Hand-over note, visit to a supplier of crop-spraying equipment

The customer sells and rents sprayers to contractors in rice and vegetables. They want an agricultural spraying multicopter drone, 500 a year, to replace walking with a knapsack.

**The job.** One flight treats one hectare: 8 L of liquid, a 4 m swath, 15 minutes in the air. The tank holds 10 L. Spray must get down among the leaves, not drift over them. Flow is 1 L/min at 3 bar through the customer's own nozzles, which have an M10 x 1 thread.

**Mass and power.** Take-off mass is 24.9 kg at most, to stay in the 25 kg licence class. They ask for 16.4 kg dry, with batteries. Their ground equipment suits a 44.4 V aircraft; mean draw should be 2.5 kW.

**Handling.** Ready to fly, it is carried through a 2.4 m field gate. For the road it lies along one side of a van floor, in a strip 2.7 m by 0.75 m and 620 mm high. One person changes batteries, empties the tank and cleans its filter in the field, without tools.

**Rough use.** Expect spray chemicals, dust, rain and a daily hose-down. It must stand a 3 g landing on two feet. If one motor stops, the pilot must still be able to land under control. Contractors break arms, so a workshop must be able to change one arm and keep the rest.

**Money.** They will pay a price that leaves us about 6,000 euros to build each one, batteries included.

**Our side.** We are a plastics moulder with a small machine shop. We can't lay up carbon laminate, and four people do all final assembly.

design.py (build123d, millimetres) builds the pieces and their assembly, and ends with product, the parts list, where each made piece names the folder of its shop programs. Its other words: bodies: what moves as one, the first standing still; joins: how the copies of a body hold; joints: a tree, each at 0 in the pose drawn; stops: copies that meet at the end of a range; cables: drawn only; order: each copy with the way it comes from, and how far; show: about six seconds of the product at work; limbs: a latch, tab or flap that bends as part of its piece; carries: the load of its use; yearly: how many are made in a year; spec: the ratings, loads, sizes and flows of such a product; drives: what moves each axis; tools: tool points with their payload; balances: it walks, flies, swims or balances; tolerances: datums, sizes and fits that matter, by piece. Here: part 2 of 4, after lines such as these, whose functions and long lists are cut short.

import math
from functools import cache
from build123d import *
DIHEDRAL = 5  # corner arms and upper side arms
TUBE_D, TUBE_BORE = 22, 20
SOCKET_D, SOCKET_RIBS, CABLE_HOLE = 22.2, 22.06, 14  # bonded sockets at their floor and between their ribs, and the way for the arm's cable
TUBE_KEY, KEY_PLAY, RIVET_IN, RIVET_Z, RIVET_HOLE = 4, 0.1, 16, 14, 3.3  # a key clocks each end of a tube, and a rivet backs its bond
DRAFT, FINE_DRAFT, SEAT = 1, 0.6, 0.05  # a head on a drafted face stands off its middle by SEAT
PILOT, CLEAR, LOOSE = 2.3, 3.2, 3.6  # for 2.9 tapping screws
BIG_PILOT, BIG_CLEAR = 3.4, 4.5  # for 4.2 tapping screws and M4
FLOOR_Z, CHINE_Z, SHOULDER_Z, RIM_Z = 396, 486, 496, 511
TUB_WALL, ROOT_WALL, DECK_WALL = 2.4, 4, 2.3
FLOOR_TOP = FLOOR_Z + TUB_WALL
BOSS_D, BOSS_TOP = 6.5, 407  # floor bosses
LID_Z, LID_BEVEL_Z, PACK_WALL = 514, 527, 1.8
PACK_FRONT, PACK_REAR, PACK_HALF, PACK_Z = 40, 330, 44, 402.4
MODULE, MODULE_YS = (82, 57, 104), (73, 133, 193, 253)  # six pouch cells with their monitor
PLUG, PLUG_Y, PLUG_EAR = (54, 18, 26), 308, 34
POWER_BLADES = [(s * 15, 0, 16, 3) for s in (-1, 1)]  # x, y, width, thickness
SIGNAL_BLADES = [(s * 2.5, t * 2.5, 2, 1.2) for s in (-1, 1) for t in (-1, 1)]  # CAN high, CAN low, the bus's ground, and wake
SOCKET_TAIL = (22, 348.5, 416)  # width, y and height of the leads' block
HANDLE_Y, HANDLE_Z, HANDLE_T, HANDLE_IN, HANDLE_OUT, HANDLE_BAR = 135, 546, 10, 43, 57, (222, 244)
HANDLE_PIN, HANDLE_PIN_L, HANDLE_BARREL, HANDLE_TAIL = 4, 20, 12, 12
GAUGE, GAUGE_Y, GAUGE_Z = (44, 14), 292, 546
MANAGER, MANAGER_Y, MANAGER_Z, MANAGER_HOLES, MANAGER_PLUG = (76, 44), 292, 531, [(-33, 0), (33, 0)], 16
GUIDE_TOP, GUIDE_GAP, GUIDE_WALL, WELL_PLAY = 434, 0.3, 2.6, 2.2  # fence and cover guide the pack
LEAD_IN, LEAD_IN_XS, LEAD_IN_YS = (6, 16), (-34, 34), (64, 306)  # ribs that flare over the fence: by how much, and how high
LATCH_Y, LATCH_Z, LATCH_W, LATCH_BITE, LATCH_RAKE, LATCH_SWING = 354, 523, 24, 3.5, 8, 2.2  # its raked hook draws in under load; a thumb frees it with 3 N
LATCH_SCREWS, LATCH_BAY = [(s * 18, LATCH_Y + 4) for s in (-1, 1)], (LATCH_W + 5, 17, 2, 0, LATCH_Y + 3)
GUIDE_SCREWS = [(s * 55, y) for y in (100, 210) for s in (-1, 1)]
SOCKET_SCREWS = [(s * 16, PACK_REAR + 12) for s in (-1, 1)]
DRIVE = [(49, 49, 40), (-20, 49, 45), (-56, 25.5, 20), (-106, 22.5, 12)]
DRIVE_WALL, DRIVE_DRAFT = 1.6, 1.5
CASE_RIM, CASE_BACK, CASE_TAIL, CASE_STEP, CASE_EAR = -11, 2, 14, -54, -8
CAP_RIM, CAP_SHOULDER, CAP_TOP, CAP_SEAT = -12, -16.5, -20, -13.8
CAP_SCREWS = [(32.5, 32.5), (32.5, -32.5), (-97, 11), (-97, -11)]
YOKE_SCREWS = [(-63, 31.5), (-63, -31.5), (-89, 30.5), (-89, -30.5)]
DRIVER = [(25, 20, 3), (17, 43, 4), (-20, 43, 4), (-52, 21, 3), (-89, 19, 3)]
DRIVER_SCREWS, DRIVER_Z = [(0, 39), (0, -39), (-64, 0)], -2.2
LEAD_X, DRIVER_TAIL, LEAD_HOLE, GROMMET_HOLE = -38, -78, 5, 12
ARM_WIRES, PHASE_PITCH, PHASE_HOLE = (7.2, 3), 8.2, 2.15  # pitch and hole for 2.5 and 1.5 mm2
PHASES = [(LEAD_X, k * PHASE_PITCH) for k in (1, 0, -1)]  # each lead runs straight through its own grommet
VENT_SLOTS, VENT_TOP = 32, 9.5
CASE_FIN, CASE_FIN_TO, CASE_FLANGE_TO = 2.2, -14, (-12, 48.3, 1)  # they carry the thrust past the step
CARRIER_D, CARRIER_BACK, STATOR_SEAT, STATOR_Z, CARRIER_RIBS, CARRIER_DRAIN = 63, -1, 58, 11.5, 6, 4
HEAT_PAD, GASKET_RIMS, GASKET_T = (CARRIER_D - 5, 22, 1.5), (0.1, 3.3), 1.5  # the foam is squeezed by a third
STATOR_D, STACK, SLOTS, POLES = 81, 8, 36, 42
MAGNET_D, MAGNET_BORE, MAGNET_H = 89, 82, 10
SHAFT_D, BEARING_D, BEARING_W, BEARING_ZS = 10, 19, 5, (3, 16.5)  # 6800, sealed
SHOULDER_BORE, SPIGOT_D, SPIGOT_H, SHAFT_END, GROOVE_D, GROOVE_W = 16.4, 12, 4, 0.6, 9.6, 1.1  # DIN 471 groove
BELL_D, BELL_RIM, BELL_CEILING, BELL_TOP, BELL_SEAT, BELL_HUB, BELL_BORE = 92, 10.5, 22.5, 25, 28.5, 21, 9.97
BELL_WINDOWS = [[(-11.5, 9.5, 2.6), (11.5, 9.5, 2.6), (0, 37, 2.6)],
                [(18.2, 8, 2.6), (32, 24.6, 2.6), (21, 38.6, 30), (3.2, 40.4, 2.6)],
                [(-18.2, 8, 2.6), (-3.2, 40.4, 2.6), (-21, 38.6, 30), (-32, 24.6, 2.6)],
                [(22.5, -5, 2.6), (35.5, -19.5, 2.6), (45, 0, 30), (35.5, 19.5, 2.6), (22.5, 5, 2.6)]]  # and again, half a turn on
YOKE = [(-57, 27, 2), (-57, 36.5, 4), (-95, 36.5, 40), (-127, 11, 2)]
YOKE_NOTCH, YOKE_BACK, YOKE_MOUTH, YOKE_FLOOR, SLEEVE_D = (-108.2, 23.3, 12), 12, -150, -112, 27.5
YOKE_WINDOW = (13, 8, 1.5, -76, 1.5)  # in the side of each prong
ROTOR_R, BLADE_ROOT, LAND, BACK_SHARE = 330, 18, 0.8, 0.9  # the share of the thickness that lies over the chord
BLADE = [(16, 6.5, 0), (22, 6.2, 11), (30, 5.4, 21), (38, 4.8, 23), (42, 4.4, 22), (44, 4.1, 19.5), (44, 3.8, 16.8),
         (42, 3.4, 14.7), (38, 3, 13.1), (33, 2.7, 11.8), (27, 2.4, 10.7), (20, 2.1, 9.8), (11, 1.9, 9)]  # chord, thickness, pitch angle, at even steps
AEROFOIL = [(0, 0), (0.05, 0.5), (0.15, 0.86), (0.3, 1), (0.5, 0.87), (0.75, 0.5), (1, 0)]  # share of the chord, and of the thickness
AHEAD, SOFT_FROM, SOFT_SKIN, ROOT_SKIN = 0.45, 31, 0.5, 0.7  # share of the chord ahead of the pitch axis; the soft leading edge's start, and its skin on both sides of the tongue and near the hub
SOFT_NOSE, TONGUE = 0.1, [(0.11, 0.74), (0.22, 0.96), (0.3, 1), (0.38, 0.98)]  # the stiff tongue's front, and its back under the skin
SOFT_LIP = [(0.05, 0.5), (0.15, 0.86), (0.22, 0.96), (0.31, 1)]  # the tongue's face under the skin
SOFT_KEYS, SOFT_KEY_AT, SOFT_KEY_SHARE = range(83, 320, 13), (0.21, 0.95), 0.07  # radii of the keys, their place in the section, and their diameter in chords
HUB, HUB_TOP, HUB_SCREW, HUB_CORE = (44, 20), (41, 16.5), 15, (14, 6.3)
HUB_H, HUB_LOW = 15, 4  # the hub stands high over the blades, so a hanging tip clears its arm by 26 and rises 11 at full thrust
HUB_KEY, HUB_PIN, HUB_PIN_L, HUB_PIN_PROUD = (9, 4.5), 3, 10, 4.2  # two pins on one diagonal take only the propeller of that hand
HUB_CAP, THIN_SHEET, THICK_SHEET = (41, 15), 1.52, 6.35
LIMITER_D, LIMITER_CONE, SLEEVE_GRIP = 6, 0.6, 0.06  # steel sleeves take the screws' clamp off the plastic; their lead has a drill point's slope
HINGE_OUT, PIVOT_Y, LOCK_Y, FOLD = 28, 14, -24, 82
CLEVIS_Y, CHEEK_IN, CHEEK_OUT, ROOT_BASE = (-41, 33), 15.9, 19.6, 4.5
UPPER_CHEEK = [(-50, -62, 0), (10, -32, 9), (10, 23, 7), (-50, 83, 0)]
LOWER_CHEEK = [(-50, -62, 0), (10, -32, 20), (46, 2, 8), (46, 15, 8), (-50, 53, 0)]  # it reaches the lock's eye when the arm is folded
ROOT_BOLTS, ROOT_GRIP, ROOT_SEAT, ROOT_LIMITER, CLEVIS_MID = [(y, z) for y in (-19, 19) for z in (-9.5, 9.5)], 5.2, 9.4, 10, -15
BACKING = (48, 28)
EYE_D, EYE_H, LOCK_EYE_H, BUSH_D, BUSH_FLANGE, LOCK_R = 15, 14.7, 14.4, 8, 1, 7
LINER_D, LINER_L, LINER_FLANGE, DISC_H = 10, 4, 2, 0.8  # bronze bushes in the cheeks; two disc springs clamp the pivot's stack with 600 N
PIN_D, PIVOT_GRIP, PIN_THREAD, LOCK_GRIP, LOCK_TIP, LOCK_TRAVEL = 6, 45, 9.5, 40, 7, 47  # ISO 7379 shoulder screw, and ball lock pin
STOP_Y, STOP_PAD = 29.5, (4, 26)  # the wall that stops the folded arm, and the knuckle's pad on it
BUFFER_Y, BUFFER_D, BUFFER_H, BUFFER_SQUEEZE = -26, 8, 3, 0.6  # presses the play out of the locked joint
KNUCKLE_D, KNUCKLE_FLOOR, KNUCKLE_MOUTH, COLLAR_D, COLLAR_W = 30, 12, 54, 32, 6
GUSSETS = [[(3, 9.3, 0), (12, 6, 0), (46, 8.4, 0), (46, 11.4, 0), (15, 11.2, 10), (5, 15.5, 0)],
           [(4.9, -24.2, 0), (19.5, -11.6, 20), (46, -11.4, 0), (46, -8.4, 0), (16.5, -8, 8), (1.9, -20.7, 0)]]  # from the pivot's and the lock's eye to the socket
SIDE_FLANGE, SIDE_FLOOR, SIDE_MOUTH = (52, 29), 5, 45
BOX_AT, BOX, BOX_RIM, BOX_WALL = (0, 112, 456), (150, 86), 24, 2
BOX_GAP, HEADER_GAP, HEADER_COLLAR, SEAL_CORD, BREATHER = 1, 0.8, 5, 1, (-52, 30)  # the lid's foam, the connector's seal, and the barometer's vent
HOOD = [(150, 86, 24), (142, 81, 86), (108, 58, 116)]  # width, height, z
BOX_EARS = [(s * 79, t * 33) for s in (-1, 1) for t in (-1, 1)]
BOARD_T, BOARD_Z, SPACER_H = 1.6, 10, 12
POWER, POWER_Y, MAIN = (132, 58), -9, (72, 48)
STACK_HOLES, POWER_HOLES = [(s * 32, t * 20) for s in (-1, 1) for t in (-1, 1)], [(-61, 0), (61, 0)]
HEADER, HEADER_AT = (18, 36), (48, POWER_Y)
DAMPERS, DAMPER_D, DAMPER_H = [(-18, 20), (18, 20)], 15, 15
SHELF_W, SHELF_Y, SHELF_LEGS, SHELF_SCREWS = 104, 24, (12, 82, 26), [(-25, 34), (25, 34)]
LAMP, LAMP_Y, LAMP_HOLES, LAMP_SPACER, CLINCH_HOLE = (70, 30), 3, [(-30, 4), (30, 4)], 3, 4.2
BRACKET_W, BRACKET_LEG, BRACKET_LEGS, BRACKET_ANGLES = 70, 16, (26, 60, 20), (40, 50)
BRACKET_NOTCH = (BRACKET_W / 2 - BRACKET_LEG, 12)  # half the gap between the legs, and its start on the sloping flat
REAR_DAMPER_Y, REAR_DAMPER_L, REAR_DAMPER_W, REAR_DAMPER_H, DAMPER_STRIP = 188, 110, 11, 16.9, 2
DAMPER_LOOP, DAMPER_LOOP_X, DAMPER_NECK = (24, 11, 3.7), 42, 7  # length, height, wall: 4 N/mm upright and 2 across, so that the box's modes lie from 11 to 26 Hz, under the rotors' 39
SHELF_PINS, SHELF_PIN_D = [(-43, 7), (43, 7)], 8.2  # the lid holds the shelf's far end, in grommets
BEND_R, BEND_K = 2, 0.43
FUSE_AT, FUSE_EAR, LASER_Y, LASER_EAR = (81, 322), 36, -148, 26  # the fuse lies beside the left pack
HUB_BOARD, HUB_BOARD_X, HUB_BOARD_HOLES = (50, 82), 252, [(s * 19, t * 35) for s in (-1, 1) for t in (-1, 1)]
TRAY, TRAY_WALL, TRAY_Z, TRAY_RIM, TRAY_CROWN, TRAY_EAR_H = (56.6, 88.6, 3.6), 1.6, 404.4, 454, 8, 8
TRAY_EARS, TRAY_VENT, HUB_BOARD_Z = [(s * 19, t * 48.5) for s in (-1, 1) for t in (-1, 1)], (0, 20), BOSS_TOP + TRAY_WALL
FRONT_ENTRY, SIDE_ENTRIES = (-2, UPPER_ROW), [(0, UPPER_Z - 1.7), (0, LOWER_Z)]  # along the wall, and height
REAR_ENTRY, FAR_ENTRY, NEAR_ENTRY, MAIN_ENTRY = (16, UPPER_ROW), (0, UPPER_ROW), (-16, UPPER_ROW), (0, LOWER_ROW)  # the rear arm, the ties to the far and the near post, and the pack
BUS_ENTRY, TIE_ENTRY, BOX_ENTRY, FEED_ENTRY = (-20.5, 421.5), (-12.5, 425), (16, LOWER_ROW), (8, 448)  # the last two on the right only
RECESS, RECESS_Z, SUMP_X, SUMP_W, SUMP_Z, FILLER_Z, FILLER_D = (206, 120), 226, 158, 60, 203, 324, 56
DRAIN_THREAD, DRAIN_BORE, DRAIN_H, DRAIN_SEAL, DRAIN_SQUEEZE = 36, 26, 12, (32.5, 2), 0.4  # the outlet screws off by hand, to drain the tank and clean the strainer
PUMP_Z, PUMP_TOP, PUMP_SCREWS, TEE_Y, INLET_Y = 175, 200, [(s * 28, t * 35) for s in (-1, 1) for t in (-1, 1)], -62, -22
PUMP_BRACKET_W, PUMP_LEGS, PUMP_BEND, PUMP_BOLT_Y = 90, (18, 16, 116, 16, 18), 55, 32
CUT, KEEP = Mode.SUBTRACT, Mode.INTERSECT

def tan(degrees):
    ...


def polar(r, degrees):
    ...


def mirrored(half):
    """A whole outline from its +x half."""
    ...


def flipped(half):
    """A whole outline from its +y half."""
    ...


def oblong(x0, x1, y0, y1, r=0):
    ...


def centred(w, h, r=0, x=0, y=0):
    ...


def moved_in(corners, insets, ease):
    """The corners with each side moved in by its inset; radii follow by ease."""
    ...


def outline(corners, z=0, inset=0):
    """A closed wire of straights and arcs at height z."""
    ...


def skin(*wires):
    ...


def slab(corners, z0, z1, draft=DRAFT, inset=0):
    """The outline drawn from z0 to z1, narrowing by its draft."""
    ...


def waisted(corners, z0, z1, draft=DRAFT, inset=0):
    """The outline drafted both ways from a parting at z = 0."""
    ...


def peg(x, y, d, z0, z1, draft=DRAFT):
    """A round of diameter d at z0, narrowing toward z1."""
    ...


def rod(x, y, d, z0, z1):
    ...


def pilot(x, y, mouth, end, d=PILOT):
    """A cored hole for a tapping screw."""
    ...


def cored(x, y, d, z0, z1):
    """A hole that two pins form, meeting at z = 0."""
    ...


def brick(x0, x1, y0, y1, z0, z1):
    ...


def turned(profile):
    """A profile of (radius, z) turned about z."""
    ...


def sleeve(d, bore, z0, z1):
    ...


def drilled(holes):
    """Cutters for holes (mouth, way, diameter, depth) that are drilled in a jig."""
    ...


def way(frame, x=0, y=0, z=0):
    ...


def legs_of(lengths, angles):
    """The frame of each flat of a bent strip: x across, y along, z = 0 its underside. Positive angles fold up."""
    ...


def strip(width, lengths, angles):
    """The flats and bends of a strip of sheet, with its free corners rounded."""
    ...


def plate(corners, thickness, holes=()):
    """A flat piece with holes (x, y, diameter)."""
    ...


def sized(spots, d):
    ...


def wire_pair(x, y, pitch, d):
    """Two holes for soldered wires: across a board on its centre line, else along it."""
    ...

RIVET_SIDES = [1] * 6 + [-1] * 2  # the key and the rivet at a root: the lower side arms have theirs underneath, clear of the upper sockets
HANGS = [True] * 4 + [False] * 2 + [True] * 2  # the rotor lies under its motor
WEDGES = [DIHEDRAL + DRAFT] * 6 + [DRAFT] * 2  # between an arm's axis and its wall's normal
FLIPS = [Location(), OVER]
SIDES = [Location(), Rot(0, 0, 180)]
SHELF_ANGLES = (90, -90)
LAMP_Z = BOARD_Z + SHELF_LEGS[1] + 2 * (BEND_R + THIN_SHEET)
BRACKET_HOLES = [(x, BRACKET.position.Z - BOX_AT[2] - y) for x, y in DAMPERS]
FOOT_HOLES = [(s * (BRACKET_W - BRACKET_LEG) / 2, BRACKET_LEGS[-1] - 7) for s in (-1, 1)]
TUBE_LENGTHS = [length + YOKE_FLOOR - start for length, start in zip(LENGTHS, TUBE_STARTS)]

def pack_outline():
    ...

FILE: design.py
def handle_outline():
    near, far, end = HANDLE_BAR[0] - HANDLE_Y, HANDLE_BAR[1] - HANDLE_Y, -HANDLE_TAIL
    return mirrored([(HANDLE_IN, near, 4), (HANDLE_IN, end, 0), (HANDLE_OUT, end, 0), (HANDLE_OUT, far, 9)])


def handle_holes():
    return [((s * HANDLE_OUT, 0, 0), (-s, 0, 0), HANDLE_PIN - 0.03, HANDLE_OUT - HANDLE_IN + 1) for s in (-1, 1)]


def handle_room():
    """The walls are thicker round the pins."""
    room = lambda wall: slab(handle_outline(), -HANDLE_BARREL, HANDLE_T / 2 - 2, DRAFT, wall)
    return room(4).fuse(room(2.4) & slab(oblong(-70, 70, HANDLE_BARREL / 2 + 1, 120), -HANDLE_BARREL, HANDLE_T))


@cache
def pack_handle_moulding():
    with BuildPart() as handle:
        add(waisted(handle_outline(), -HANDLE_BARREL, HANDLE_BARREL))
        add(brick(-70, 70, -20, 120, -HANDLE_T / 2, HANDLE_T / 2).fuse(Plane.YZ * rod(0, 0, HANDLE_BARREL, -70, 70)), mode=KEEP)
        add(handle_room(), mode=CUT)
    return handle.part


def make_pack_handle():
    with BuildPart() as handle:
        add(pack_handle_moulding())
        add(drilled(handle_holes()), mode=CUT)
    return handle.part


def guide_room(wall):
    """The fence's inside widens upward; its outside (wall 1) narrows."""
    if wall:
        return slab(pack_outline(), GUIDE_TOP, FLOOR_TOP, -FINE_DRAFT, -GUIDE_GAP - GUIDE_WALL)
    return slab(pack_outline(), FLOOR_TOP - 1, GUIDE_TOP + 1, -FINE_DRAFT, -GUIDE_GAP)


def guide_notch():
    """The socket passes under the fence here."""
    return slab(centred(PLUG[0] + 4, 14, y=PACK_REAR + 4), FLOOR_TOP - 1, BOSS_TOP + 8, 3)


def lead_ins():
    """Two ribs on each side of the fence, whose tops slope down into it."""
    (flare, rise), gap = LEAD_IN, GUIDE_GAP + 0.5
    ring = lambda z, near, far, half: outline(oblong(near, far, -half, half), z)
    rib = skin(ring(FLOOR_TOP, gap, flare + 3.2, 1.6), ring(GUIDE_TOP, gap, flare + 2.6, 1.2), ring(GUIDE_TOP + rise, gap + flare, flare + 2.3, 1))
    places = [Pos(s * PACK_HALF, y, 0) * Rot(0, 0, 90 - 90 * s) for s in (-1, 1) for y in LEAD_IN_YS]
    return [place * rib for place in places + [Pos(x, y, 0) * Rot(0, 0, turn) for x in LEAD_IN_XS for y, turn in ((PACK_FRONT, -90), (PACK_REAR, 90))]]


def guide_cups():
    return [peg(x, y, BOSS_D + 0.8, BOSS_TOP, FLOOR_TOP - 1, -2) for x, y in GUIDE_SCREWS]


def make_pack_guide():
    """A fence round the pack's foot"""
    with BuildPart() as guide:
        add([guide_room(1), *lead_ins(), *(peg(x, y, BOSS_D + 4.2, BOSS_TOP + 2.4, FLOOR_TOP, -2) for x, y in GUIDE_SCREWS)])
        add([slab(centred(6, 4, x=math.copysign(PACK_HALF + 5, x), y=y), FLOOR_TOP, BOSS_TOP + 1.5) for x, y in GUIDE_SCREWS])
        add([guide_room(0), *guide_cups(), guide_notch()], mode=CUT)
        add([rod(x, y, LOOSE, BOSS_TOP, BOSS_TOP + 3) for x, y in GUIDE_SCREWS], mode=CUT)
    return guide.part


def latch_holes():
    return [((x, y, BOSS_TOP + 3), (0, 0, -1), CLEAR, 4) for x, y in LATCH_SCREWS]


@cache
def pack_latch_moulding():
    """A sprung blade on a heel, with a hook over the lid's ledge and a ramp for the pack and the thumb"""
    hook = LATCH_Z + SEAT
    tip = hook - LATCH_BITE * tan(LATCH_RAKE)
    side = [(2, FLOOR_TOP, 0.6), (17, FLOOR_TOP, 0.6), (17, FLOOR_TOP + 3.6, 1), (5, FLOOR_TOP + 4, 5), (3.2, hook, 20), (5.4, hook + 11, 1), (2.6, hook + 11, 1),
            (-LATCH_BITE, tip + 1.2, 0.6), (-LATCH_BITE, tip, 0), (0.3, hook, 0), (2, BOSS_TOP + 4, 0)]
    reach = LATCH_SCREWS[1][0] + 5
    with BuildPart() as latch:
        add(Pos(0, LATCH_Y, 0) * (Plane.YZ * waisted(side, -LATCH_W / 2, LATCH_W / 2, FINE_DRAFT)))
        add(Pos(0, LATCH_Y, 0) * (Plane.YZ * waisted(oblong(-1, 9, BOSS_TOP - 0.18, BOSS_TOP + 3.18), -reach, reach, FINE_DRAFT)))
    return latch.part


def make_pack_latch():
    with BuildPart() as latch:
        add(pack_latch_moulding())
        add(drilled(latch_holes()), mode=CUT)
    return latch.part


def make_cell_module():
    with BuildPart() as module:
        add(slab(centred(*MODULE[:2], 3), 0, MODULE[2] - 6, 0))
        add(slab(centred(MODULE[0] - 8, MODULE[1] - 8, 2), MODULE[2] - 6, MODULE[2], 0))  # tab board and monitor
        add([brick(s * MODULE[0] / 2 - 1, s * MODULE[0] / 2 + 1, y - 0.5, y + 0.5, 4, MODULE[2] - 10) for s in (-1, 1) for y in range(-18, 19, 9)], mode=CUT)  # between the cells
    return module.part


def blades(play):
    """The contacts bear on their flats, and their tips are tapered."""
    ring = lambda x, y, w, t, z: outline(centred(w + 2 * play, t, 0, x, y), z)
    return [skin(ring(x, y, w, t, -1), ring(x, y, w, t, 16 + play), ring(x, y, w - t, t / 4, 20 + play)) for x, y, w, t in POWER_BLADES + SIGNAL_BLADES]


def make_pack_plug():
    with BuildPart() as plug:
        add([slab(centred(*PLUG[:2], 2), PACK_WALL, PLUG[2], 0), slab(centred(2 * PLUG_EAR + 8, 9, 4), 10, 12, 0)])
        add([*blades(0.8), *(rod(s * PLUG_EAR, 0, CLEAR, 9, 13) for s in (-1, 1))], mode=CUT)
        add([slab(centred(w + 2, t + 2, 0, x, y), PACK_WALL, PACK_WALL + 1.2, 45) for x, y, w, t in POWER_BLADES + SIGNAL_BLADES], mode=CUT)  # lead-ins
    return plug.part


def make_pack_socket():
    back, low, seat, (width, y, z) = PACK_REAR - PLUG_Y, FLOOR_TOP - PACK_Z, BOSS_TOP - PACK_Z, SOCKET_TAIL
    with BuildPart() as socket:
        add([brick(-PLUG[0] / 2, PLUG[0] / 2, -8, back + 4, low, -0.6), brick(-width / 2, width / 2, back + 2, y - PLUG_Y, low, seat + 2), brick(-22, 22, back + 7, back + 17, seat, seat + 2), *blades(0)])
        add(slab(centred(width, 9.6, 1, y=y - PLUG_Y - 1), low, z + 5 - PACK_Z, 0))
        add([rod(x, y - PLUG_Y, CLEAR, seat - 1, seat + 3) for x, y in SOCKET_SCREWS], mode=CUT)
    return socket.part


def make_pack_gauge():
    with BuildPart() as gauge:
        add([slab(centred(*GAUGE, 4), 0, 0.8, 0), peg(-13, 0, 9, 0.8, 1.6, 50), *(rod(x, 0, 2.4, 0.8, 1.1) for x in (1, 6, 11, 16))])
    return gauge.part


def make_manager_board():
    return plate(centred(*MANAGER, 3), BOARD_T, sized(MANAGER_HOLES, CLEAR))


# ---------------------------------------------------------------- drive unit
def case_body(wall):
    with BuildPart() as body:
        add(slab(flipped(DRIVE), CASE_RIM - bool(wall), CASE_TAIL - wall, DRIVE_DRAFT, wall))
        add(slab(oblong(CASE_STEP - wall, 80, -80, 80), CASE_BACK - wall, CASE_TAIL + 1, -DRIVE_DRAFT), mode=CUT)
    return body.part


def case_holes():
    return [((DRIVE[-1][0], 0, 0), (1, 0, 0), GROMMET_HOLE, 4)]


def carrier_plate():
    """The heat sink's plate; two flats keep it from turning in the case."""
    return rod(0, 0, CARRIER_D, CARRIER_BACK, CASE_BACK) & brick(-CARRIER_D / 2 + 0.8, CARRIER_D / 2 - 0.8, -40, 40, -5, 5)


def case_fins():
    """The side walls run on over the step, and slope down beside the motor."""
    slope = [(CASE_STEP - 2, CASE_BACK - 1, 0), (CASE_FIN_TO, CASE_BACK - 1, 0), (CASE_FIN_TO, CASE_BACK, 0), (CASE_STEP, CASE_TAIL, 0), (CASE_STEP - 2, CASE_TAIL, 0)]
    walls = slab(flipped(DRIVE), CASE_RIM, CASE_TAIL, DRIVE_DRAFT) - slab(flipped(DRIVE), CASE_TAIL + 1, CASE_RIM, DRAFT, CASE_FIN + 0.5)
    return walls & Plane.XZ * slab(slope, -60, 60, 0)


@cache
def drive_case_moulding():
    bosses = [(x, y, CAP_RIM) for x, y in CAP_SCREWS] + [(x, y, DRIVER_Z) for x, y in DRIVER_SCREWS]
    ends = [CASE_TAIL if x < CASE_STEP else CASE_BACK if z == CAP_RIM else VENT_TOP - 1 for x, _, z in bosses]
    with BuildPart() as case:
        add([case_body(0), case_fins(), slab(flipped([CASE_FLANGE_TO, (YOKE[1][0], YOKE[1][1], 20), (YOKE[2][0], YOKE[2][1], 14), (DRIVE[-1][0] + 2, 16, 1)]), CASE_RIM, CASE_EAR)])
        add(case_body(DRIVE_WALL), mode=CUT)
        add(turned([(43.6, CASE_BACK - 1), (46.2, CASE_BACK - 1), (45.9, VENT_TOP), (43.9, VENT_TOP)]))
        add([Rot(0, 0, 360 * k / VENT_SLOTS) * slab(oblong(42, 47.5, -1.6, 1.6), CASE_BACK + (2 if k % 4 else 0), VENT_TOP + 1, -2) for k in range(VENT_SLOTS)], mode=CUT)  # the cooling air leaves here, and water
        add(rod(0, 0, CARRIER_D + 4, DRIVER_Z, CASE_BACK + 1.2) & brick(-CARRIER_D / 2 - 1.2, 40, -40, 40, -5, 5))
        add([carrier_plate(), rod(0, 0, CARRIER_D - 2.6, CASE_BACK, 5), rod(0, 0, HEAT_PAD[0], -5, CARRIER_BACK), *(rod(x, y, LEAD_HOLE, -1, 3) for x, y in PHASES)], mode=CUT)
        add([peg(x, y, 5.8, z, min(end, CASE_BACK if x > CASE_STEP else end) - 0.5, -FINE_DRAFT) for (x, y, z), end in zip(bosses, ends)])
        add([peg(x, y, 6, CASE_BACK - 0.5, VENT_TOP - 1) for x, y in DRIVER_SCREWS[:2]])
        add([pilot(x, y, z, min(end - DRIVE_WALL, z + 18)) for (x, y, z), end in zip(bosses, ends)], mode=CUT)
        add([rod(x, y, CLEAR, CASE_RIM, CASE_EAR) for x, y in YOKE_SCREWS], mode=CUT)
    return case.part


def make_drive_case():
    with BuildPart() as case:
        add(drive_case_moulding())
        add(drilled(case_holes()), mode=CUT)
    return case.part


def cap_body(wall):
    shape = flipped(DRIVE)
    return skin(outline(shape, CAP_RIM + bool(wall), wall), outline(shape, CAP_SHOULDER + 0.4 * wall, wall + 0.25), outline(shape, CAP_TOP + wall, 4.5 + 0.4 * wall))


def cap_pockets(wall):
    return [peg(x, y, 10 + 2 * wall, CAP_SEAT + wall, CAP_TOP - 1, -3) for x, y in CAP_SCREWS]


def make_drive_cover():
    with BuildPart() as cover:
        add(cap_body(0))
        add(cap_body(DRIVE_WALL).cut(*cap_pockets(CAP_RIM - CAP_SEAT)), mode=CUT)
        add([*cap_pockets(0), *(rod(x, y, CLEAR, CAP_SEAT, CAP_RIM) for x, y in CAP_SCREWS)], mode=CUT)
    return cover.part


def gasket_of(corners):
    outer, inner = (outline(corners, 0, inset) for inset in GASKET_RIMS)
    with BuildPart() as gasket:
        extrude(Face(outer, [inner]), amount=GASKET_T, dir=(0, 0, 1))
    return gasket.part


def make_drive_gasket():
    return gasket_of(flipped(DRIVE))


def carrier_casting(stock=0.5):
    """The heat sink, with the stator's ring and the bearing tube; stock stands on what is turned."""
    top, seat, bore = STATOR_Z + STACK, STATOR_SEAT / 2 + stock, SHOULDER_BORE / 2 - stock
    low, high, crest = BEARING_ZS[0] + BEARING_W + 1 - stock, BEARING_ZS[1] + stock, BEARING_ZS[1] + BEARING_W
    fit = BEARING_D / 2 - stock
    with BuildPart() as carrier:
        add(carrier_plate())
        add(turned([(26, 1), (30, 1), (29.8, STATOR_Z + stock), (seat, STATOR_Z + stock), (seat - 0.2, top), (26.9, top)]))
        add(turned([(0, 1), (12.4, 1), (11.6, crest), (0, crest)]))
        add([Rot(0, 0, 360 * k / CARRIER_RIBS) * slab(oblong(11, 27.6, -1.2, 1.2), 1, 13, 2.5) for k in range(CARRIER_RIBS)])
        add([Rot(0, 0, 360 * (k + 0.5) / CARRIER_RIBS) * slab(centred(8, CARRIER_DRAIN, x=28), CASE_BACK, top + 1, -2) for k in range(CARRIER_RIBS)], mode=CUT)  # water and air leave each pocket
        add(turned([(0, CARRIER_BACK), (fit, CARRIER_BACK), (fit - 0.5, low), (bore - 0.3, low), (bore, high), (fit - 0.3, high), (fit, crest), (0, crest)]), mode=CUT)
    return carrier.part


def carrier_bore():
    low, high, crest, r = BEARING_ZS[0] + BEARING_W + 1, BEARING_ZS[1], BEARING_ZS[1] + BEARING_W, BEARING_D / 2
    tight, free = r - 0.005, r + 0.005  # the outer bearing is pressed in; the inner one floats on its wave washer
    return [(r + 0.4, crest), (tight, crest - 0.4), (tight, high), (SHOULDER_BORE / 2, high), (SHOULDER_BORE / 2, low), (free, low), (free, CARRIER_BACK + 0.4), (r + 0.4, CARRIER_BACK)]


def make_stator_carrier():
    top, r = STATOR_Z + STACK, STATOR_SEAT / 2 - 0.02
    with BuildPart() as carrier:
        add(carrier_casting())
        add(turned([(0, BEARING_ZS[1] + BEARING_W), *carrier_bore(), (0, CARRIER_BACK)]), mode=CUT)
        add(turned([(r, STATOR_Z), (r + 3, STATOR_Z), (r + 3, top), (r - 0.4, top), (r, top - 0.4)]), mode=CUT)
    return carrier.part


def make_stator():
    with BuildPart() as stator:
        add(sleeve(STATOR_SEAT + 5, STATOR_SEAT, 0, STACK))
        with BuildSketch():
            with PolarLocations(STATOR_D / 2 - 4.6, SLOTS):
                Rectangle(9.1, 2.6)
        extrude(amount=STACK)
        with BuildSketch(Plane.XY.offset(-2)):
            with PolarLocations(STATOR_D / 2 - 4.8, SLOTS):
                Rectangle(7, 5)  # the coils on their bobbins
        extrude(amount=STACK + 4)
    return stator.part


def make_magnet_ring():
    with BuildPart() as ring:
        add(sleeve(MAGNET_D, MAGNET_D - 3, 0, MAGNET_H))
        with BuildSketch(Plane.XY.offset((MAGNET_H - STACK) / 2)):
            with PolarLocations(MAGNET_BORE / 2 + 1.1, POLES):
                Rectangle(2.2, 5)
        extrude(amount=STACK)
    return ring.part


def hub_keys(sense):
    """The diagonal on which a motor that turns this way has its pins."""
    return [(s * HUB_KEY[0], -s * sense * HUB_KEY[1]) for s in (-1, 1)]


def bell_inside():
    seat, top = MAGNET_D / 2 + 0.02, BELL_RIM + MAGNET_H
    return [(seat + 0.4, BELL_RIM), (seat, BELL_RIM + 0.4), (seat, top), (seat - 1, top), (seat - 1, BELL_CEILING)]


def bell_outside():
    r = BELL_D / 2
    return [(BELL_HUB, BELL_SEAT), (BELL_HUB + BELL_SEAT - BELL_TOP, BELL_TOP), (r - 2, BELL_TOP), (r, BELL_TOP - 2), (r, BELL_RIM)]


def make_motor_bell():
    with BuildPart() as bell:
        add(turned([*bell_inside(), (BELL_BORE / 2, BELL_CEILING), (BELL_BORE / 2, BELL_SEAT - 0.5), (BELL_BORE / 2 + 0.5, BELL_SEAT), *bell_outside()]))
        add([side * slab(window, BELL_CEILING - 1, BELL_SEAT + 1, 0) for side in SIDES for window in BELL_WINDOWS], mode=CUT)
        add([rod(s * HUB_SCREW, 0, 4, BELL_CEILING, BELL_SEAT) for s in (-1, 1)], mode=CUT)  # M4
        add([rod(x, y, HUB_PIN, BELL_CEILING, BELL_SEAT) for x, y in hub_keys(1) + hub_keys(-1)], mode=CUT)
    return bell.part


def shaft_profile():
    r, top = SHAFT_D / 2, BELL_SEAT + SPIGOT_H
    return [(r - 0.4, SHAFT_END), (r, SHAFT_END + 0.4), (r, BELL_SEAT), (SPIGOT_D / 2, BELL_SEAT), (SPIGOT_D / 2, top - 0.5), (SPIGOT_D / 2 - 0.5, top)]


def make_motor_shaft():
    with BuildPart() as shaft:
        add(turned([(0, SHAFT_END), *shaft_profile(), (0, BELL_SEAT + SPIGOT_H)]))
        add(sleeve(SHAFT_D + 1, GROOVE_D, BEARING_ZS[0] - GROOVE_W, BEARING_ZS[0]), mode=CUT)
    return shaft.part


def make_heat_pad():
    return ring_piece(*HEAT_PAD)


def make_driver_board():
    return plate(flipped(DRIVER), BOARD_T, sized(DRIVER_SCREWS, CLEAR) + wire_pair(DRIVER_TAIL, 0, *ARM_WIRES) + sized(PHASES, PHASE_HOLE))


def tube_key(d, floor, s, size):
    """The key at the top of a socket's floor; the socket runs along z, and opens toward s."""
    return slab(centred(size, 3, y=d / 2), floor, floor + s * size)


def socket_bore(floor, mouth, through, beyond=1):
    """A bonded socket for an arm tube along x, with its key, four crush ribs that centre the tube, and the way for its cable."""
    s = math.copysign(1, mouth - floor)
    rib = skin(*(outline(oblong(SOCKET_RIBS / 2, SOCKET_D, -half, half), z) for half, z in ((0.7, floor), (0.3, mouth - 2 * s))))
    bore = peg(0, 0, SOCKET_D, floor, mouth + s * beyond, -0.5).cut(tube_key(TUBE_D, floor, s, TUBE_KEY), *(Rot(0, 0, 45 + 90 * k) * rib for k in range(4)))
    return Plane.YZ * bore.fuse(peg(0, 0, CABLE_HOLE, floor, through))


def rivet_seat(x):
    """A flat for the rivet's head, and its hole."""
    return [peg(x, 0, 8, RIVET_Z, RIVET_Z + 3, -10), rod(x, 0, RIVET_HOLE, TUBE_BORE / 2, RIVET_Z)]


def keyed_tube(d, bore, length, key, ends, holes=True):
    """A carbon tube along z, cut to length and notched at both ends; ends: the side of each notch and rivet hole."""
    with BuildPart() as tube:
        add(sleeve(d, bore, 0, length))
        for side, z, s in zip(ends, (0, length), (1, -1)):
            add(slab(centred(key + KEY_PLAY, 4, y=side * d / 2), z, z + s * (key + 0.5), 0), mode=CUT)
            if holes:
                add(Plane.XZ * rod(0, z + s * RIVET_IN, RIVET_HOLE, 0, -side * d), mode=CUT)
    return tube.part


def arm_tube(k):
    return keyed_tube(TUBE_D, TUBE_BORE, TUBE_LENGTHS[k], TUBE_KEY, (RIVET_SIDES[k], -1 if HANGS[k] else 1))


def yoke_pockets():
    web = [(-123, 10.8, 0.6), (-110.6, 10.8, 0.2), (-110.6, 25.6, 14), (-93, 25.6, 1), (-93, 32.2, 1), (-99, 30, 10)]
    side = [slab(oblong(-85, -67, 28.6, 34.4, 2), YOKE_BACK + 1, CASE_EAR + 2.5), *(slab(web, s * 1.3, s * (YOKE_BACK + 1), -DRAFT) for s in (-1, 1))]
    return side + [pocket.mirror(Plane.XZ) for pocket in side]


def yoke_window(side, beyond=1):
    return Plane.XZ * slab(centred(*YOKE_WINDOW), -side * (YOKE[1][1] - 4), -side * (YOKE[1][1] + beyond), -DRAFT)


def make_arm_yoke():
    with BuildPart() as yoke:
        add(waisted(flipped([YOKE_NOTCH, *YOKE]), CASE_EAR, YOKE_BACK))
        add([*yoke_pockets(), yoke_window(1), yoke_window(-1)], mode=CUT)
        add(Plane.YZ * turned([(0, YOKE_NOTCH[0] - 0.3), (8, YOKE_NOTCH[0] - 0.3), (SLEEVE_D / 2, YOKE_FLOOR + 1), (SLEEVE_D / 2 - 0.3, YOKE_MOUTH), (0, YOKE_MOUTH)]))
        add(peg(YOKE_FLOOR - RIVET_IN, 0, 7.6, RIVET_Z, TUBE_D / 2, -10))
        add([socket_bore(YOKE_FLOOR, YOKE_MOUTH, YOKE_NOTCH[0] + 3), *rivet_seat(YOKE_FLOOR - RIVET_IN)], mode=CUT)
        add([half for x, y in YOKE_SCREWS for half in cored(x, y, PILOT, CASE_EAR, YOKE_BACK)], mode=CUT)
    return yoke.part


# ---------------------------------------------------------------- rotors
def blade_rows():
    return [(BLADE_ROOT + (ROTOR_R - BLADE_ROOT) * k / (len(BLADE) - 1), *row) for k, row in enumerate(BLADE)]


def section_point(row, share, rise, side):
    """A point on the back (side 1) or the face (side -1) of a blade's section, at this share of its chord and of its thickness."""
    r, chord, thick, pitch = row
    y, over = (AHEAD - share) * chord, min(BACK_SHARE, 0.5 + r / 175)  # the camber fades toward the hub
    return Vector(r, y, y * tan(pitch) + side * LAND / 2 + (over - (side < 0)) * (thick - LAND) * rise)


@cache
def blade():
    """One whole blade along +x, for an anticlockwise rotor."""
    sections, steps = [], [share**0.8 for share, _ in AEROFOIL]
    for row in blade_rows():
        back, face = ([section_point(row, *spot, side) for spot in AEROFOIL] for side in (1, -1))
        sections.append(Wire([Edge.make_spline(back, parameters=steps), Edge.make_line(back[-1], face[-1]), Edge.make_spline(face, parameters=steps), Edge.make_line(face[0], back[0])]))
    return Solid.make_loft(sections)

def blade_row(r):
    """The section at a radius between two rows."""
    inner, outer = next(pair for pair in zip(blade_rows(), blade_rows()[1:]) if r <= pair[1][0])
    return [a + (b - a) * (r - inner[0]) / (outer[0] - inner[0]) for a, b in zip(inner, outer)]


def soft_keys():
    """Holes through the tongue. The soft edge fills them like rivets, whose heads are its two skins."""
    keys = [(section_point(row, *SOFT_KEY_AT, 1), round(SOFT_KEY_SHARE * row[1], 1)) for row in map(blade_row, SOFT_KEYS)]
    return [rod(spot.X, spot.Y, d, spot.Z + 1, spot.Z - 7) for spot, d in keys]


@cache
def soft_lip():
    """The skin that hooks under the tongue."""
    sections = []
    for row in blade_rows()[1:]:
        face = [section_point(row, *spot, -1) + (0, 0, SOFT_SKIN) for spot in SOFT_LIP]
        around = [face[-1], face[-1] + (0, -1, -4), face[0] + (0, 0, -6), face[0]]
        sections.append(Wire([Edge.make_spline(face, parameters=[share for share, _ in SOFT_LIP]), *Wire.make_polygon(around, close=False).edges()]))
    return skin(*sections)


@cache
def soft_nose():
    """What lies round the tongue: the blade's nose and a skin on its back. It meets the blade's face squarely, and runs out on a slope near the hub."""
    sections = []
    for k, row in enumerate(blade_rows()):
        back, nose = [section_point(row, *spot, 1) - (0, 0, SOFT_SKIN if k > 1 else ROOT_SKIN) for spot in TONGUE], section_point(row, SOFT_NOSE, 0, 1) - (0, 0, LAND / 2 - 0.1)
        around = [back[-1], back[-1] + (0, -1, 4), nose + (0, 8, 14), nose + (0, 12, -5), nose + (0, 3, -5), nose, back[0]]
        sections.append(Wire([Edge.make_spline(back, parameters=[share for share, _ in TONGUE]), *Wire.make_polygon(around, close=False).edges()]))
    start = Pos(SOFT_FROM, 0, 0) * Rot(0, -40, 30) * brick(-60, 0, -60, 60, -60, 60)
    return skin(*sections).cut(start)


@cache
def soft_zone():
    return soft_nose().fuse(soft_lip(), *soft_keys())


def hub():
    rings = [(centred(*HUB, 8), -HUB_LOW, 0.8), (centred(*HUB, 8), -LAND, 0), (centred(*HUB, 8), LAND, 0), (centred(*HUB_TOP, 7.5), HUB_H - HUB_LOW, 0)]
    return skin(*(outline(*ring) for ring in rings))


def handed(shape, sense):
    return shape if sense > 0 else shape.mirror(Plane.XZ)


def rotor_holes():
    return [((x, 0, HUB_H - HUB_LOW), (0, 0, -1), d, HUB_H + 1) for x, d in ((0, SPIGOT_D + 0.1), (-HUB_SCREW, LIMITER_D), (HUB_SCREW, LIMITER_D))]


@cache
def rotor_moulding(sense):
    """A web across the bore takes the melt, and is drilled out."""
    top = HUB_H - HUB_LOW
    with BuildPart() as part:
        add(hub())
        add([side * handed(blade() - soft_zone(), sense) for side in SIDES])
        add([peg(0, 0, SPIGOT_D - 0.8, s * 1.4, s * HUB_H, -DRAFT) for s in (-1, 1)] + [half for s in (-1, 1) for half in cored(s * HUB_SCREW, 0, LIMITER_D - 0.6, -HUB_H, HUB_H)], mode=CUT)
        add([peg(s * HUB_CORE[0], t * HUB_CORE[1], 2.4, -HUB_LOW, 3) for s in (-1, 1) for t in (-1, 1)], mode=CUT)
        add([peg(x, y, HUB_PIN + 0.3, -HUB_LOW, top - 2, FINE_DRAFT) for x, y in hub_keys(sense)], mode=CUT)  # for a standing motor's pins
        add([peg(x, y, HUB_PIN + 0.3, top, 2 - HUB_LOW, FINE_DRAFT) for x, y in hub_keys(-sense)], mode=CUT)  # for a hanging one's
    return part.part


@cache
def rotor(sense):
    with BuildPart() as part:
        add(rotor_moulding(sense))
        add(drilled(rotor_holes()), mode=CUT)
    return part.part


@cache
def leading_edge(sense):
    with BuildPart() as edge:
        add(handed(blade() & soft_zone(), sense))
    return edge.part


def make_rotor_anticlockwise():
    return rotor(1)


def make_rotor_clockwise():
    return rotor(-1)


def make_leading_edge_anticlockwise():
    return leading_edge(1)


def make_leading_edge_clockwise():
    return leading_edge(-1)


def make_rotor_cap():
    return plate(centred(*HUB_CAP, 7), THIN_SHEET, sized([(-HUB_SCREW, 0), (HUB_SCREW, 0)], BIG_CLEAR))


def behind_wall(x, wedge):
    """All that lies behind a root wall whose face crosses the arm's axis at x."""
    return Pos(x, 0, 0) * Rot(0, wedge, 0) * brick(-100, 0, -150, 150, -150, 150)


def bolt_seats(x, y0, wedge):
    return [Plane.YZ * peg(y0 + y, z, ROOT_SEAT, x + z * tan(wedge) + ROOT_GRIP, x + z * tan(wedge) + 1, -3) for y, z in ROOT_BOLTS]


def bolt_holes(x, y0):
    return [Plane.YZ * rod(y0 + y, z, LIMITER_D, x - 4, x + 8) for y, z in ROOT_BOLTS]


def clevis_holes(hand):
    """Seats of the three bronze bushes and the lock's bush, and the lock pin's hole for the folded arm."""
    x, y = polar(PIVOT_Y - LOCK_Y, FOLD - 90)
    spots = [(0, PIVOT_Y, 1, LINER_D), (0, PIVOT_Y, -1, LINER_D), (0, LOCK_Y, -1, LINER_D), (0, LOCK_Y, 1, BUSH_D), (x, PIVOT_Y + y, -1, PIN_D + 0.2)]
    return [((x, hand * y, s * CHEEK_OUT), (0, 0, -s), d, CHEEK_OUT - CHEEK_IN + 1) for x, y, s, d in spots]


@cache
def clevis_moulding(hand):
    back, front, wedge = -HINGE_OUT - 4, LOWER_CHEEK[2][0] + 1, DIHEDRAL + DRAFT
    lean, bed = -back * tan(FINE_DRAFT), -LOCK_R + BUFFER_SQUEEZE - BUFFER_H
    with BuildPart() as clevis:
        add(Plane.YZ * slab(oblong(*CLEVIS_Y, -CHEEK_OUT - lean, CHEEK_OUT + lean, 2), back, front, FINE_DRAFT))
        add(slab(LOWER_CHEEK, -30, 30, 0), mode=KEEP)
        add(brick(0, front, -70, 70, 0, 30) - slab(UPPER_CHEEK, 0, 30, 0), mode=CUT)
        add(Plane.YZ * slab(oblong(-60, STOP_Y - lean, -CHEEK_IN + lean, CHEEK_IN - lean), back, front, -FINE_DRAFT) - behind_wall(ROOT_BASE - HINGE_OUT, wedge), mode=CUT)
        add(Plane.YZ * slab(oblong(0, 60, -CHEEK_IN, CHEEK_IN), 0, front, -FINE_DRAFT), mode=CUT)  # the wall that is left stops the folded arm
        add([Plane.YZ * slab(centred(2.4, 2 * CHEEK_IN + 2, x=LOCK_Y), -LOCK_R, back, -FINE_DRAFT), Plane.YZ * peg(BUFFER_Y, 0, BUFFER_D + 0.4, bed, back, -FINE_DRAFT)])  # the stop for flight, and its buffer's post
        add([Plane.YZ * peg(BUFFER_Y, 0, BUFFER_D + 1, bed, 0, -3), Plane.YZ * peg(BUFFER_Y, 0, BUFFER_D - 3.6, back, bed - 2.4)], mode=CUT)
        add(bolt_seats(-HINGE_OUT, CLEVIS_MID, wedge))
        add([behind_wall(-HINGE_OUT, wedge), *bolt_holes(-HINGE_OUT, CLEVIS_MID), Plane.YZ * peg(CLEVIS_MID, 0, CABLE_HOLE - 1.4, 6 - HINGE_OUT, back, 2)], mode=CUT)
    return handed(clevis.part, hand)


def clevis(hand):
    with BuildPart() as part:
        add(clevis_moulding(hand))
        add(drilled(clevis_holes(hand)), mode=CUT)
    return part.part


def knuckle_holes(hand):
    return [((0, hand * y, h), (0, 0, -1), BUSH_D, 2 * h + 1) for y, h in ((PIVOT_Y, EYE_H), (LOCK_Y, LOCK_EYE_H))]


@cache
def knuckle_moulding(hand):
    r, collar, (pad, pad_h) = KNUCKLE_D / 2, KNUCKLE_MOUTH - COLLAR_W, STOP_PAD
    eyes, stop = ((PIVOT_Y, EYE_D, EYE_H), (LOCK_Y, 2 * LOCK_R, LOCK_EYE_H)), STOP_Y - PIVOT_Y - 0.5
    with BuildPart() as knuckle:
        add(Plane.YZ * turned([(0, KNUCKLE_FLOOR - 3.5), (8, KNUCKLE_FLOOR - 3.5), (r, KNUCKLE_FLOOR - 1.5), (r - 0.5, collar - 1), (COLLAR_D / 2, collar), (COLLAR_D / 2, KNUCKLE_MOUTH - 2), (r - 1, KNUCKLE_MOUTH), (0, KNUCKLE_MOUTH)]))
        add([peg(0, y, d, 0, s * h) for y, d, h in eyes for s in (-1, 1)])
        add(Pos(0, PIVOT_Y, 0) * Rot(0, 0, -FOLD) * waisted(oblong(0, 7, stop, stop + pad), -pad_h / 2, pad_h / 2, FINE_DRAFT))
        add(slab([(1, LOCK_Y - 6, 0), (44, -13, 0), (12, -9, 0), (0, LOCK_Y + 5, 0)], -1.5, 1.5, 0))  # the web that carries the lock's eye
        add([waisted(gusset, -LOCK_EYE_H, LOCK_EYE_H, FINE_DRAFT) & Plane.XZ * slab(flipped([(47, 6, 0), (0, 21, 0)]), -30, 30, 0) for gusset in GUSSETS])
        add([socket_bore(KNUCKLE_FLOOR, KNUCKLE_MOUTH, KNUCKLE_FLOOR - 4), *rivet_seat(KNUCKLE_FLOOR + RIVET_IN)], mode=CUT)
        add([half for y, _, h in eyes for half in cored(0, y, BUSH_D - 1, -h, h)], mode=CUT)
    return handed(knuckle.part, hand)


def knuckle(hand):
    with BuildPart() as part:
        add(knuckle_moulding(hand))
        add(drilled(knuckle_holes(hand)), mode=CUT)
    return part.part


def make_clevis_left_hand():
    return clevis(1)


def make_clevis_right_hand():
    return clevis(-1)


def make_knuckle_left_hand():
    return knuckle(1)


def make_knuckle_right_hand():
    return knuckle(-1)


def side_socket_holes(side):
    return [((SIDE_FLOOR + RIVET_IN, 0, side * RIVET_Z), (0, 0, -side), RIVET_HOLE, 4)]


def side_socket_bore(side, beyond=1):
    return FLIPS[side < 0] * socket_bore(SIDE_FLOOR, SIDE_MOUTH, -4, beyond)


def side_socket_moulding(wedge, side):
    with BuildPart() as socket:
        add(Plane.YZ * slab(centred(*SIDE_FLANGE, 4), -3, 8) & behind_wall(ROOT_BASE, wedge))
        add([Plane.YZ * peg(0, 0, SLEEVE_D + 0.8, -3, SIDE_MOUTH, FINE_DRAFT), *bolt_seats(0, 0, wedge)])
        add(Plane.YZ * skin(outline(centred(SIDE_FLANGE[0] - 1, 3), 1), outline(centred(SLEEVE_D - 2, 2.2), SIDE_MOUTH - 8)))  # gussets
        add([behind_wall(0, wedge), side_socket_bore(side), *bolt_holes(0, 0)], mode=CUT)
    return socket.part


def side_socket(wedge, side):
    with BuildPart() as socket:
        add(side_socket_moulding(wedge, side))
        add(drilled(side_socket_holes(side)), mode=CUT)
    return socket.part


def make_upper_socket():
    return side_socket(WEDGES[4], RIVET_SIDES[4])


def make_lower_socket():
    return side_socket(WEDGES[6], RIVET_SIDES[6])


def backing_holes(wedge):
    """M4, in line with the arm. The plate's z is the wall's outward normal, its y is up."""
    sin, cos = polar(1, wedge)[::-1]
    return [((y, z / cos, THICK_SHEET), (0, -sin, -cos), 4, THICK_SHEET + 2) for y, z in ROOT_BOLTS]


def limiter_seats(wedge):
    """A drill point's cone at each hole, on which the bolt's sleeve stands."""
    d = LIMITER_D + 0.2
    depth = ROOT_LIMITER - ROOT_GRIP - ROOT_WALL / math.cos(math.radians(wedge)) - (d - BIG_CLEAR) / 2 * LIMITER_CONE
    return [(at, along, d, depth) for at, along, *_ in backing_holes(wedge)]


def backing_plate(wedge):
    with BuildPart() as backing:
        add(plate(centred(*BACKING, 3), THICK_SHEET, [(0, 0, CABLE_HOLE)]))
        add(drilled(backing_holes(wedge)), mode=CUT)
        add([Plane(at, z_dir=along) * turned([(0, -1), (d / 2, -1), (d / 2, depth), (0, depth + d / 2 * LIMITER_CONE)]) for at, along, d, depth in limiter_seats(wedge)], mode=CUT)
    return backing.part


def make_backing_plate():
    return backing_plate(DIHEDRAL + DRAFT)


def make_lower_backing_plate():
    return backing_plate(DRAFT)


def make_lock_pin():
    """Two balls lock it in the groove of its bush until its button is pressed. Balls and groove are left off"""
    r, tip = PIN_D / 2, -LOCK_GRIP - LOCK_TIP
    return turned_piece([(0, tip), (r - 0.9, tip), (r, tip + 0.9), (r, 0), (5, 0), (5, 2), (7.5, 2), (9, 3.5), (9, 13.5), (7.5, 15), (3, 15), (3, 18.5), (0, 18.5)])


def make_lock_bush():
    r, bore, low = BUSH_D / 2 + 0.02, PIN_D / 2 + 0.03, CHEEK_IN - CHEEK_OUT + 0.1
    return turned_piece([(bore + 0.3, low), (r - 0.2, low), (r, low + 0.3), (r, 0), (5.5, 0), (5.5, 3), (5, 3.5), (bore, 3.5), (bore, low + 0.3)])


def make_pivot_bolt():
    r, end = PIN_D / 2, -PIVOT_GRIP
    with BuildPart() as bolt:
        add(turned([(0, 4.5), (4.6, 4.5), (5, 4.1), (5, 0), (r, 0), (r, end), (1.93, end), (1.93, end - 2.4), (2.5, end - 2.4), (2.5, end - PIN_THREAD), (0, end - PIN_THREAD)]))
        with BuildSketch(Plane.XY.offset(4.5)):
            RegularPolygon(1.5, 6, major_radius=False)
        extrude(amount=-2.4, mode=CUT)
    return bolt.part


# ---------------------------------------------------------------- control box and power
def box_body(wall):
    return slab(centred(*BOX, 8), BOX_RIM + bool(wall), wall, 1.5, wall)


def box_bosses():
    return [(x, POWER_Y + y) for x, y in STACK_HOLES + POWER_HOLES] + SHELF_SCREWS


def make_box_base():
    with BuildPart() as base:
        add([box_body(0), *(slab(centred(12, 8, 3.5, x - math.copysign(2, x), y), BOX_RIM, BOX_RIM - 10, 1.5) for x, y in BOX_EARS)])
        add([box_body(BOX_WALL), slab(centred(*BOX, 8), BOX_RIM - BOX_GAP, BOX_RIM + 1, 0, -0.3)], mode=CUT)  # the ears stop the lid on its gasket
        add([peg(x, y, 5.8, BOARD_Z, 1, -DRAFT) for x, y in box_bosses()] + [slab(centred(*HEADER, 3, *HEADER_AT), 1, HEADER_COLLAR, DRAFT, -HEADER_GAP - 1.6)])
        add([pilot(x, y, BOARD_Z, 1.4) for x, y in box_bosses()] + [pilot(x, y, BOX_RIM, BOX_RIM - 8.5) for x, y in BOX_EARS], mode=CUT)
        add([rod(x, y, BIG_CLEAR, 0, BOX_WALL) for x, y in [*DAMPERS, BREATHER]], mode=CUT)
        add(slab(centred(*HEADER, 3, *HEADER_AT), 0, HEADER_COLLAR, -FINE_DRAFT, -HEADER_GAP), mode=CUT)
    return base.part


def make_box_gasket():
    return gasket_of(centred(*BOX, 8))


def make_header_seal():
    """It lies round the connector, squeezed by a fifth in the collar."""
    outer, inner = (outline(centred(*HEADER, 3), 0, inset) for inset in (-SEAL_CORD, 0))
    with BuildPart() as seal:
        extrude(Face(outer, [inner]), amount=3, dir=(0, 0, 1))
    return seal.part


def hood_body(wall):
    heights = [HOOD[0][2] - bool(wall), HOOD[1][2] - 0.3 * wall, HOOD[2][2] - wall]
    return skin(*(outline(centred(w, h, 8), z, wall) for (w, h, _), z in zip(HOOD, heights)))


def make_box_lid():
    tip, crown, r = LAMP_Z - 7, HOOD[2][2] - BOX_WALL, SHELF_PIN_D / 2
    pin = turned([(0, tip), (r - 0.7, tip), (r - 0.05, tip + 2), (r + 0.2, crown + 1), (0, crown + 1)])
    ribs = [skin(outline(centred(SHELF_PIN_D - 1, 1), LAMP_Z + 3), outline(centred(SHELF_PIN_D + 18, 1.3), crown + 0.5)).rotate(Axis.Z, 90)]
    with BuildPart() as lid:
        add([hood_body(0), slab(centred(2 * BOX_EARS[-1][0] + 10, BOX[1] + 2, 8), BOX_RIM, BOX_RIM + 2.4, 0)])
        add([hood_body(BOX_WALL), *(rod(x, y, CLEAR, BOX_RIM, BOX_RIM + 3) for x, y in BOX_EARS)], mode=CUT)
        add([Pos(x, y, 0) * pin for x, y in SHELF_PINS])
        add([Pos(x, y, 0) * rib for x, y in SHELF_PINS for rib in ribs])
        add([peg(x, y, SHELF_PIN_D - 3.2, tip, crown, FINE_DRAFT) for x, y in SHELF_PINS], mode=CUT)
    return lid.part


def shelf_holes():
    """Holes (x, y, diameter) in each flat of the shelf."""
    return [[(x, SHELF_Y + SHELF_LEGS[0] + BEND_R + THIN_SHEET - y, CLEAR) for x, y in SHELF_SCREWS], [],
            [(x, SHELF_Y - BEND_R - LAMP_Y - y, CLINCH_HOLE) for x, y in LAMP_HOLES] + [(x, SHELF_Y - BEND_R - y, GROMMET_HOLE) for x, y in SHELF_PINS]]


def bracket_holes():
    return [sized(BRACKET_HOLES, BIG_CLEAR), [], sized(FOOT_HOLES, CLEAR)]


def pump_bracket_holes():
    tab = lambda y: sized([(-PUMP_BOLT_Y, y), (PUMP_BOLT_Y, y)], LOOSE)
    return [tab(7), [], [(y, PUMP_LEGS[2] / 2 + x, LOOSE) for x, y in PUMP_SCREWS], [], tab(PUMP_LEGS[-1] - 7)]


def bent(width, lengths, angles, holes, notch=None):
    with BuildPart() as part:
        add(strip(width, lengths, angles))
        add([frame * rod(x, y, d, 0, THIN_SHEET) for frame, row in zip(legs_of(lengths, angles), holes) for x, y, d in row], mode=CUT)
        if notch:
            add(notch, mode=CUT)
    return part.part


def make_sensor_shelf():
    return bent(SHELF_W, SHELF_LEGS, SHELF_ANGLES, shelf_holes())


def make_box_bracket():
    half, start = BRACKET_NOTCH
    return bent(BRACKET_W, BRACKET_LEGS, BRACKET_ANGLES, bracket_holes(), legs_of(BRACKET_LEGS, BRACKET_ANGLES)[1] * slab(oblong(-half, half, start, 120, 4), -5, 40, 0))


def damper_loop(wall):
    length, height, _ = DAMPER_LOOP
    return centred(length - 2 * wall, height - 2 * wall, height / 2 - wall - 0.2, y=REAR_DAMPER_H / 2)


def make_rear_damper():
    """Two strips, for the floor and for the box, with a soft loop between them at each end. z runs across it, from the parting."""
    half, spots = REAR_DAMPER_W / 2, [Pos(s * DAMPER_LOOP_X, 0, 0) for s in (-1, 1)]
    strips = [oblong(-REAR_DAMPER_L / 2, REAR_DAMPER_L / 2, y, y + DAMPER_STRIP, 0.5) for y in (0, REAR_DAMPER_H - DAMPER_STRIP)]
    with BuildPart() as damper:
        add([waisted(shape, -half, half, FINE_DRAFT) for shape in strips])
        add([spot * waisted(shape, -half, half, FINE_DRAFT) for spot in spots for shape in (damper_loop(0), centred(DAMPER_NECK, REAR_DAMPER_H - 2, y=REAR_DAMPER_H / 2))])
        add([spot * waisted(damper_loop(DAMPER_LOOP[2]), -half - 1, half + 1, -FINE_DRAFT) for spot in spots], mode=CUT)
    return damper.part


def make_front_damper():
    r = DAMPER_D / 2
    return turned_piece([(0, 5.5), (2, 5.5), (2, 0), (r, 0), (r, 1.5), (r - 0.8, DAMPER_H / 2), (r, DAMPER_H - 1.5), (r, DAMPER_H), (2, DAMPER_H), (2, DAMPER_H - 5.5), (0, DAMPER_H - 5.5)])


def make_power_board():
    return plate(centred(*POWER, 3), BOARD_T, sized(STACK_HOLES + POWER_HOLES, CLEAR))


def make_main_board():
    return plate(centred(*MAIN, 3), BOARD_T, sized(STACK_HOLES, CLEAR))


def make_lamp_board():
    return plate(centred(*LAMP, 3), BOARD_T, sized(LAMP_HOLES, CLEAR))


def make_distribution_board():
    return plate(centred(*HUB_BOARD, 3), BOARD_T, sized(HUB_BOARD_HOLES, CLEAR))


def tray_body(wall):
    return slab(centred(*TRAY), TRAY_Z + wall, TRAY_RIM + bool(wall), -FINE_DRAFT, wall)


def tray_rim():
    return moved_in(centred(*TRAY), [-(TRAY_RIM - TRAY_Z) * tan(FINE_DRAFT)] * 4, -0.5)


def tray_entries(side, large):
    """The places of the large or the small grommets on the outside of the left (1) or the right (-1) box, with z outward."""
    def on_wall(turn, half, along, z):
        return Rot(0, 0, turn) * Pos(half + (z - TRAY_Z) * tan(FINE_DRAFT), along, z) * Rot(0, 90 + FINE_DRAFT, 0)

    end = lambda way, x, z: on_wall(90 * way * side, TRAY[1] / 2, -way * side * x, z)
    if not large:
        return [end(1, *spot) for spot in (BUS_ENTRY, TIE_ENTRY, *[FEED_ENTRY] * (side < 0))]
    rear = [end(1, *spot) for spot in (REAR_ENTRY, FAR_ENTRY, NEAR_ENTRY, MAIN_ENTRY, *[BOX_ENTRY] * (side < 0))]
    return [end(-1, *FRONT_ENTRY), *(on_wall(0, TRAY[0] / 2, *spot) for spot in SIDE_ENTRIES), *rear]


def tray_holes(side):
    return [(place.position, way(place, z=-1), d, TRAY_WALL + 0.2) for large, d in ((True, GROMMET_HOLE), (False, LEAD_HOLE)) for place in tray_entries(side, large)]


@cache
def tray_moulding():
    """It stands clear of the shell's floor on four bosses, whose screws hold the board too."""
    with BuildPart() as tray:
        add([tray_body(0), *(slab(centred(8, 9.4, 3, x, y - math.copysign(0.9, y)), TRAY_RIM, TRAY_RIM - TRAY_EAR_H, 1.5) for x, y in TRAY_EARS)])
        add([tray_body(TRAY_WALL), slab(tray_rim(), TRAY_RIM - BOX_GAP, TRAY_RIM + 1, 0, -0.3)], mode=CUT)  # the ears stop the lid on its gasket
        add([peg(x, y, BOSS_D + 3.6, HUB_BOARD_Z, TRAY_Z + 1, -2) for x, y in HUB_BOARD_HOLES])
        add([peg(x, y, BOSS_D + 0.6, BOSS_TOP, TRAY_Z, -2) for x, y in HUB_BOARD_HOLES] + [rod(x, y, CLEAR, BOSS_TOP, HUB_BOARD_Z) for x, y in HUB_BOARD_HOLES], mode=CUT)
        add([pilot(x, y, TRAY_RIM, TRAY_RIM - TRAY_EAR_H) for x, y in TRAY_EARS], mode=CUT)
    return tray.part


def distribution_box(side):
    with BuildPart() as tray:
        add(tray_moulding())
        add(drilled(tray_holes(side)), mode=CUT)
    return tray.part


def make_distribution_box_left():
    return distribution_box(1)


def make_distribution_box_right():
    return distribution_box(-1)


def tray_crown(wall):
    return slab(tray_rim(), TRAY_RIM - bool(wall), TRAY_RIM + TRAY_CROWN - wall, 3, GASKET_RIMS[1] - TRAY_WALL + wall)


def make_distribution_lid():
    with BuildPart() as lid:
        add([tray_crown(0), slab(centred(TRAY[0] + 2, 2 * TRAY_EARS[-1][1] + 8, 6), TRAY_RIM, TRAY_RIM + 2.4, 0)])
        add([tray_crown(TRAY_WALL), *(rod(x, y, CLEAR, TRAY_RIM, TRAY_RIM + 3) for x, y in TRAY_EARS)], mode=CUT)
        add(rod(*TRAY_VENT, BIG_CLEAR, TRAY_RIM, TRAY_RIM + TRAY_CROWN), mode=CUT)
    return lid.part


def make_distribution_gasket():
    return gasket_of(tray_rim())


def make_box_header():
    with BuildPart() as header:
        add(slab(centred(*HEADER, 3), -16, BOARD_Z, 0))
        add(slab(centred(*HEADER, 3), -16, -13, 0, 1.5), mode=CUT)
    return header.part


def module_case(w, l, h, r):
    """A bought electronic unit in its case."""
    with BuildPart() as case:
        add(slab(centred(w, l, r), 0, h, 0))
        chamfer(case.edges().group_by(Axis.Z)[-1], r / 2)
    return case.part


def eared_unit(w, l, h, ear):
    with BuildPart() as unit:
        add([module_case(w, l, h, 3), slab(centred(2 * ear + 9, 10, 4), 0, 2, 0)])
        add([rod(s * ear, 0, CLEAR, 0, 2) for s in (-1, 1)], mode=CUT)
    return unit.part


def make_range_finder():
    with BuildPart() as finder:
        add([eared_unit(40, 20, 20, LASER_EAR), *(rod(s * 9, 0, 15, FLOOR_Z + 1 - BOSS_TOP, 0) for s in (-1, 1))])
    return finder.part


# ---------------------------------------------------------------- sprayer
def sump_hole():
    return rod(SUMP_X, 0, DRAIN_BORE, SUMP_Z - 1, SUMP_Z + 4)
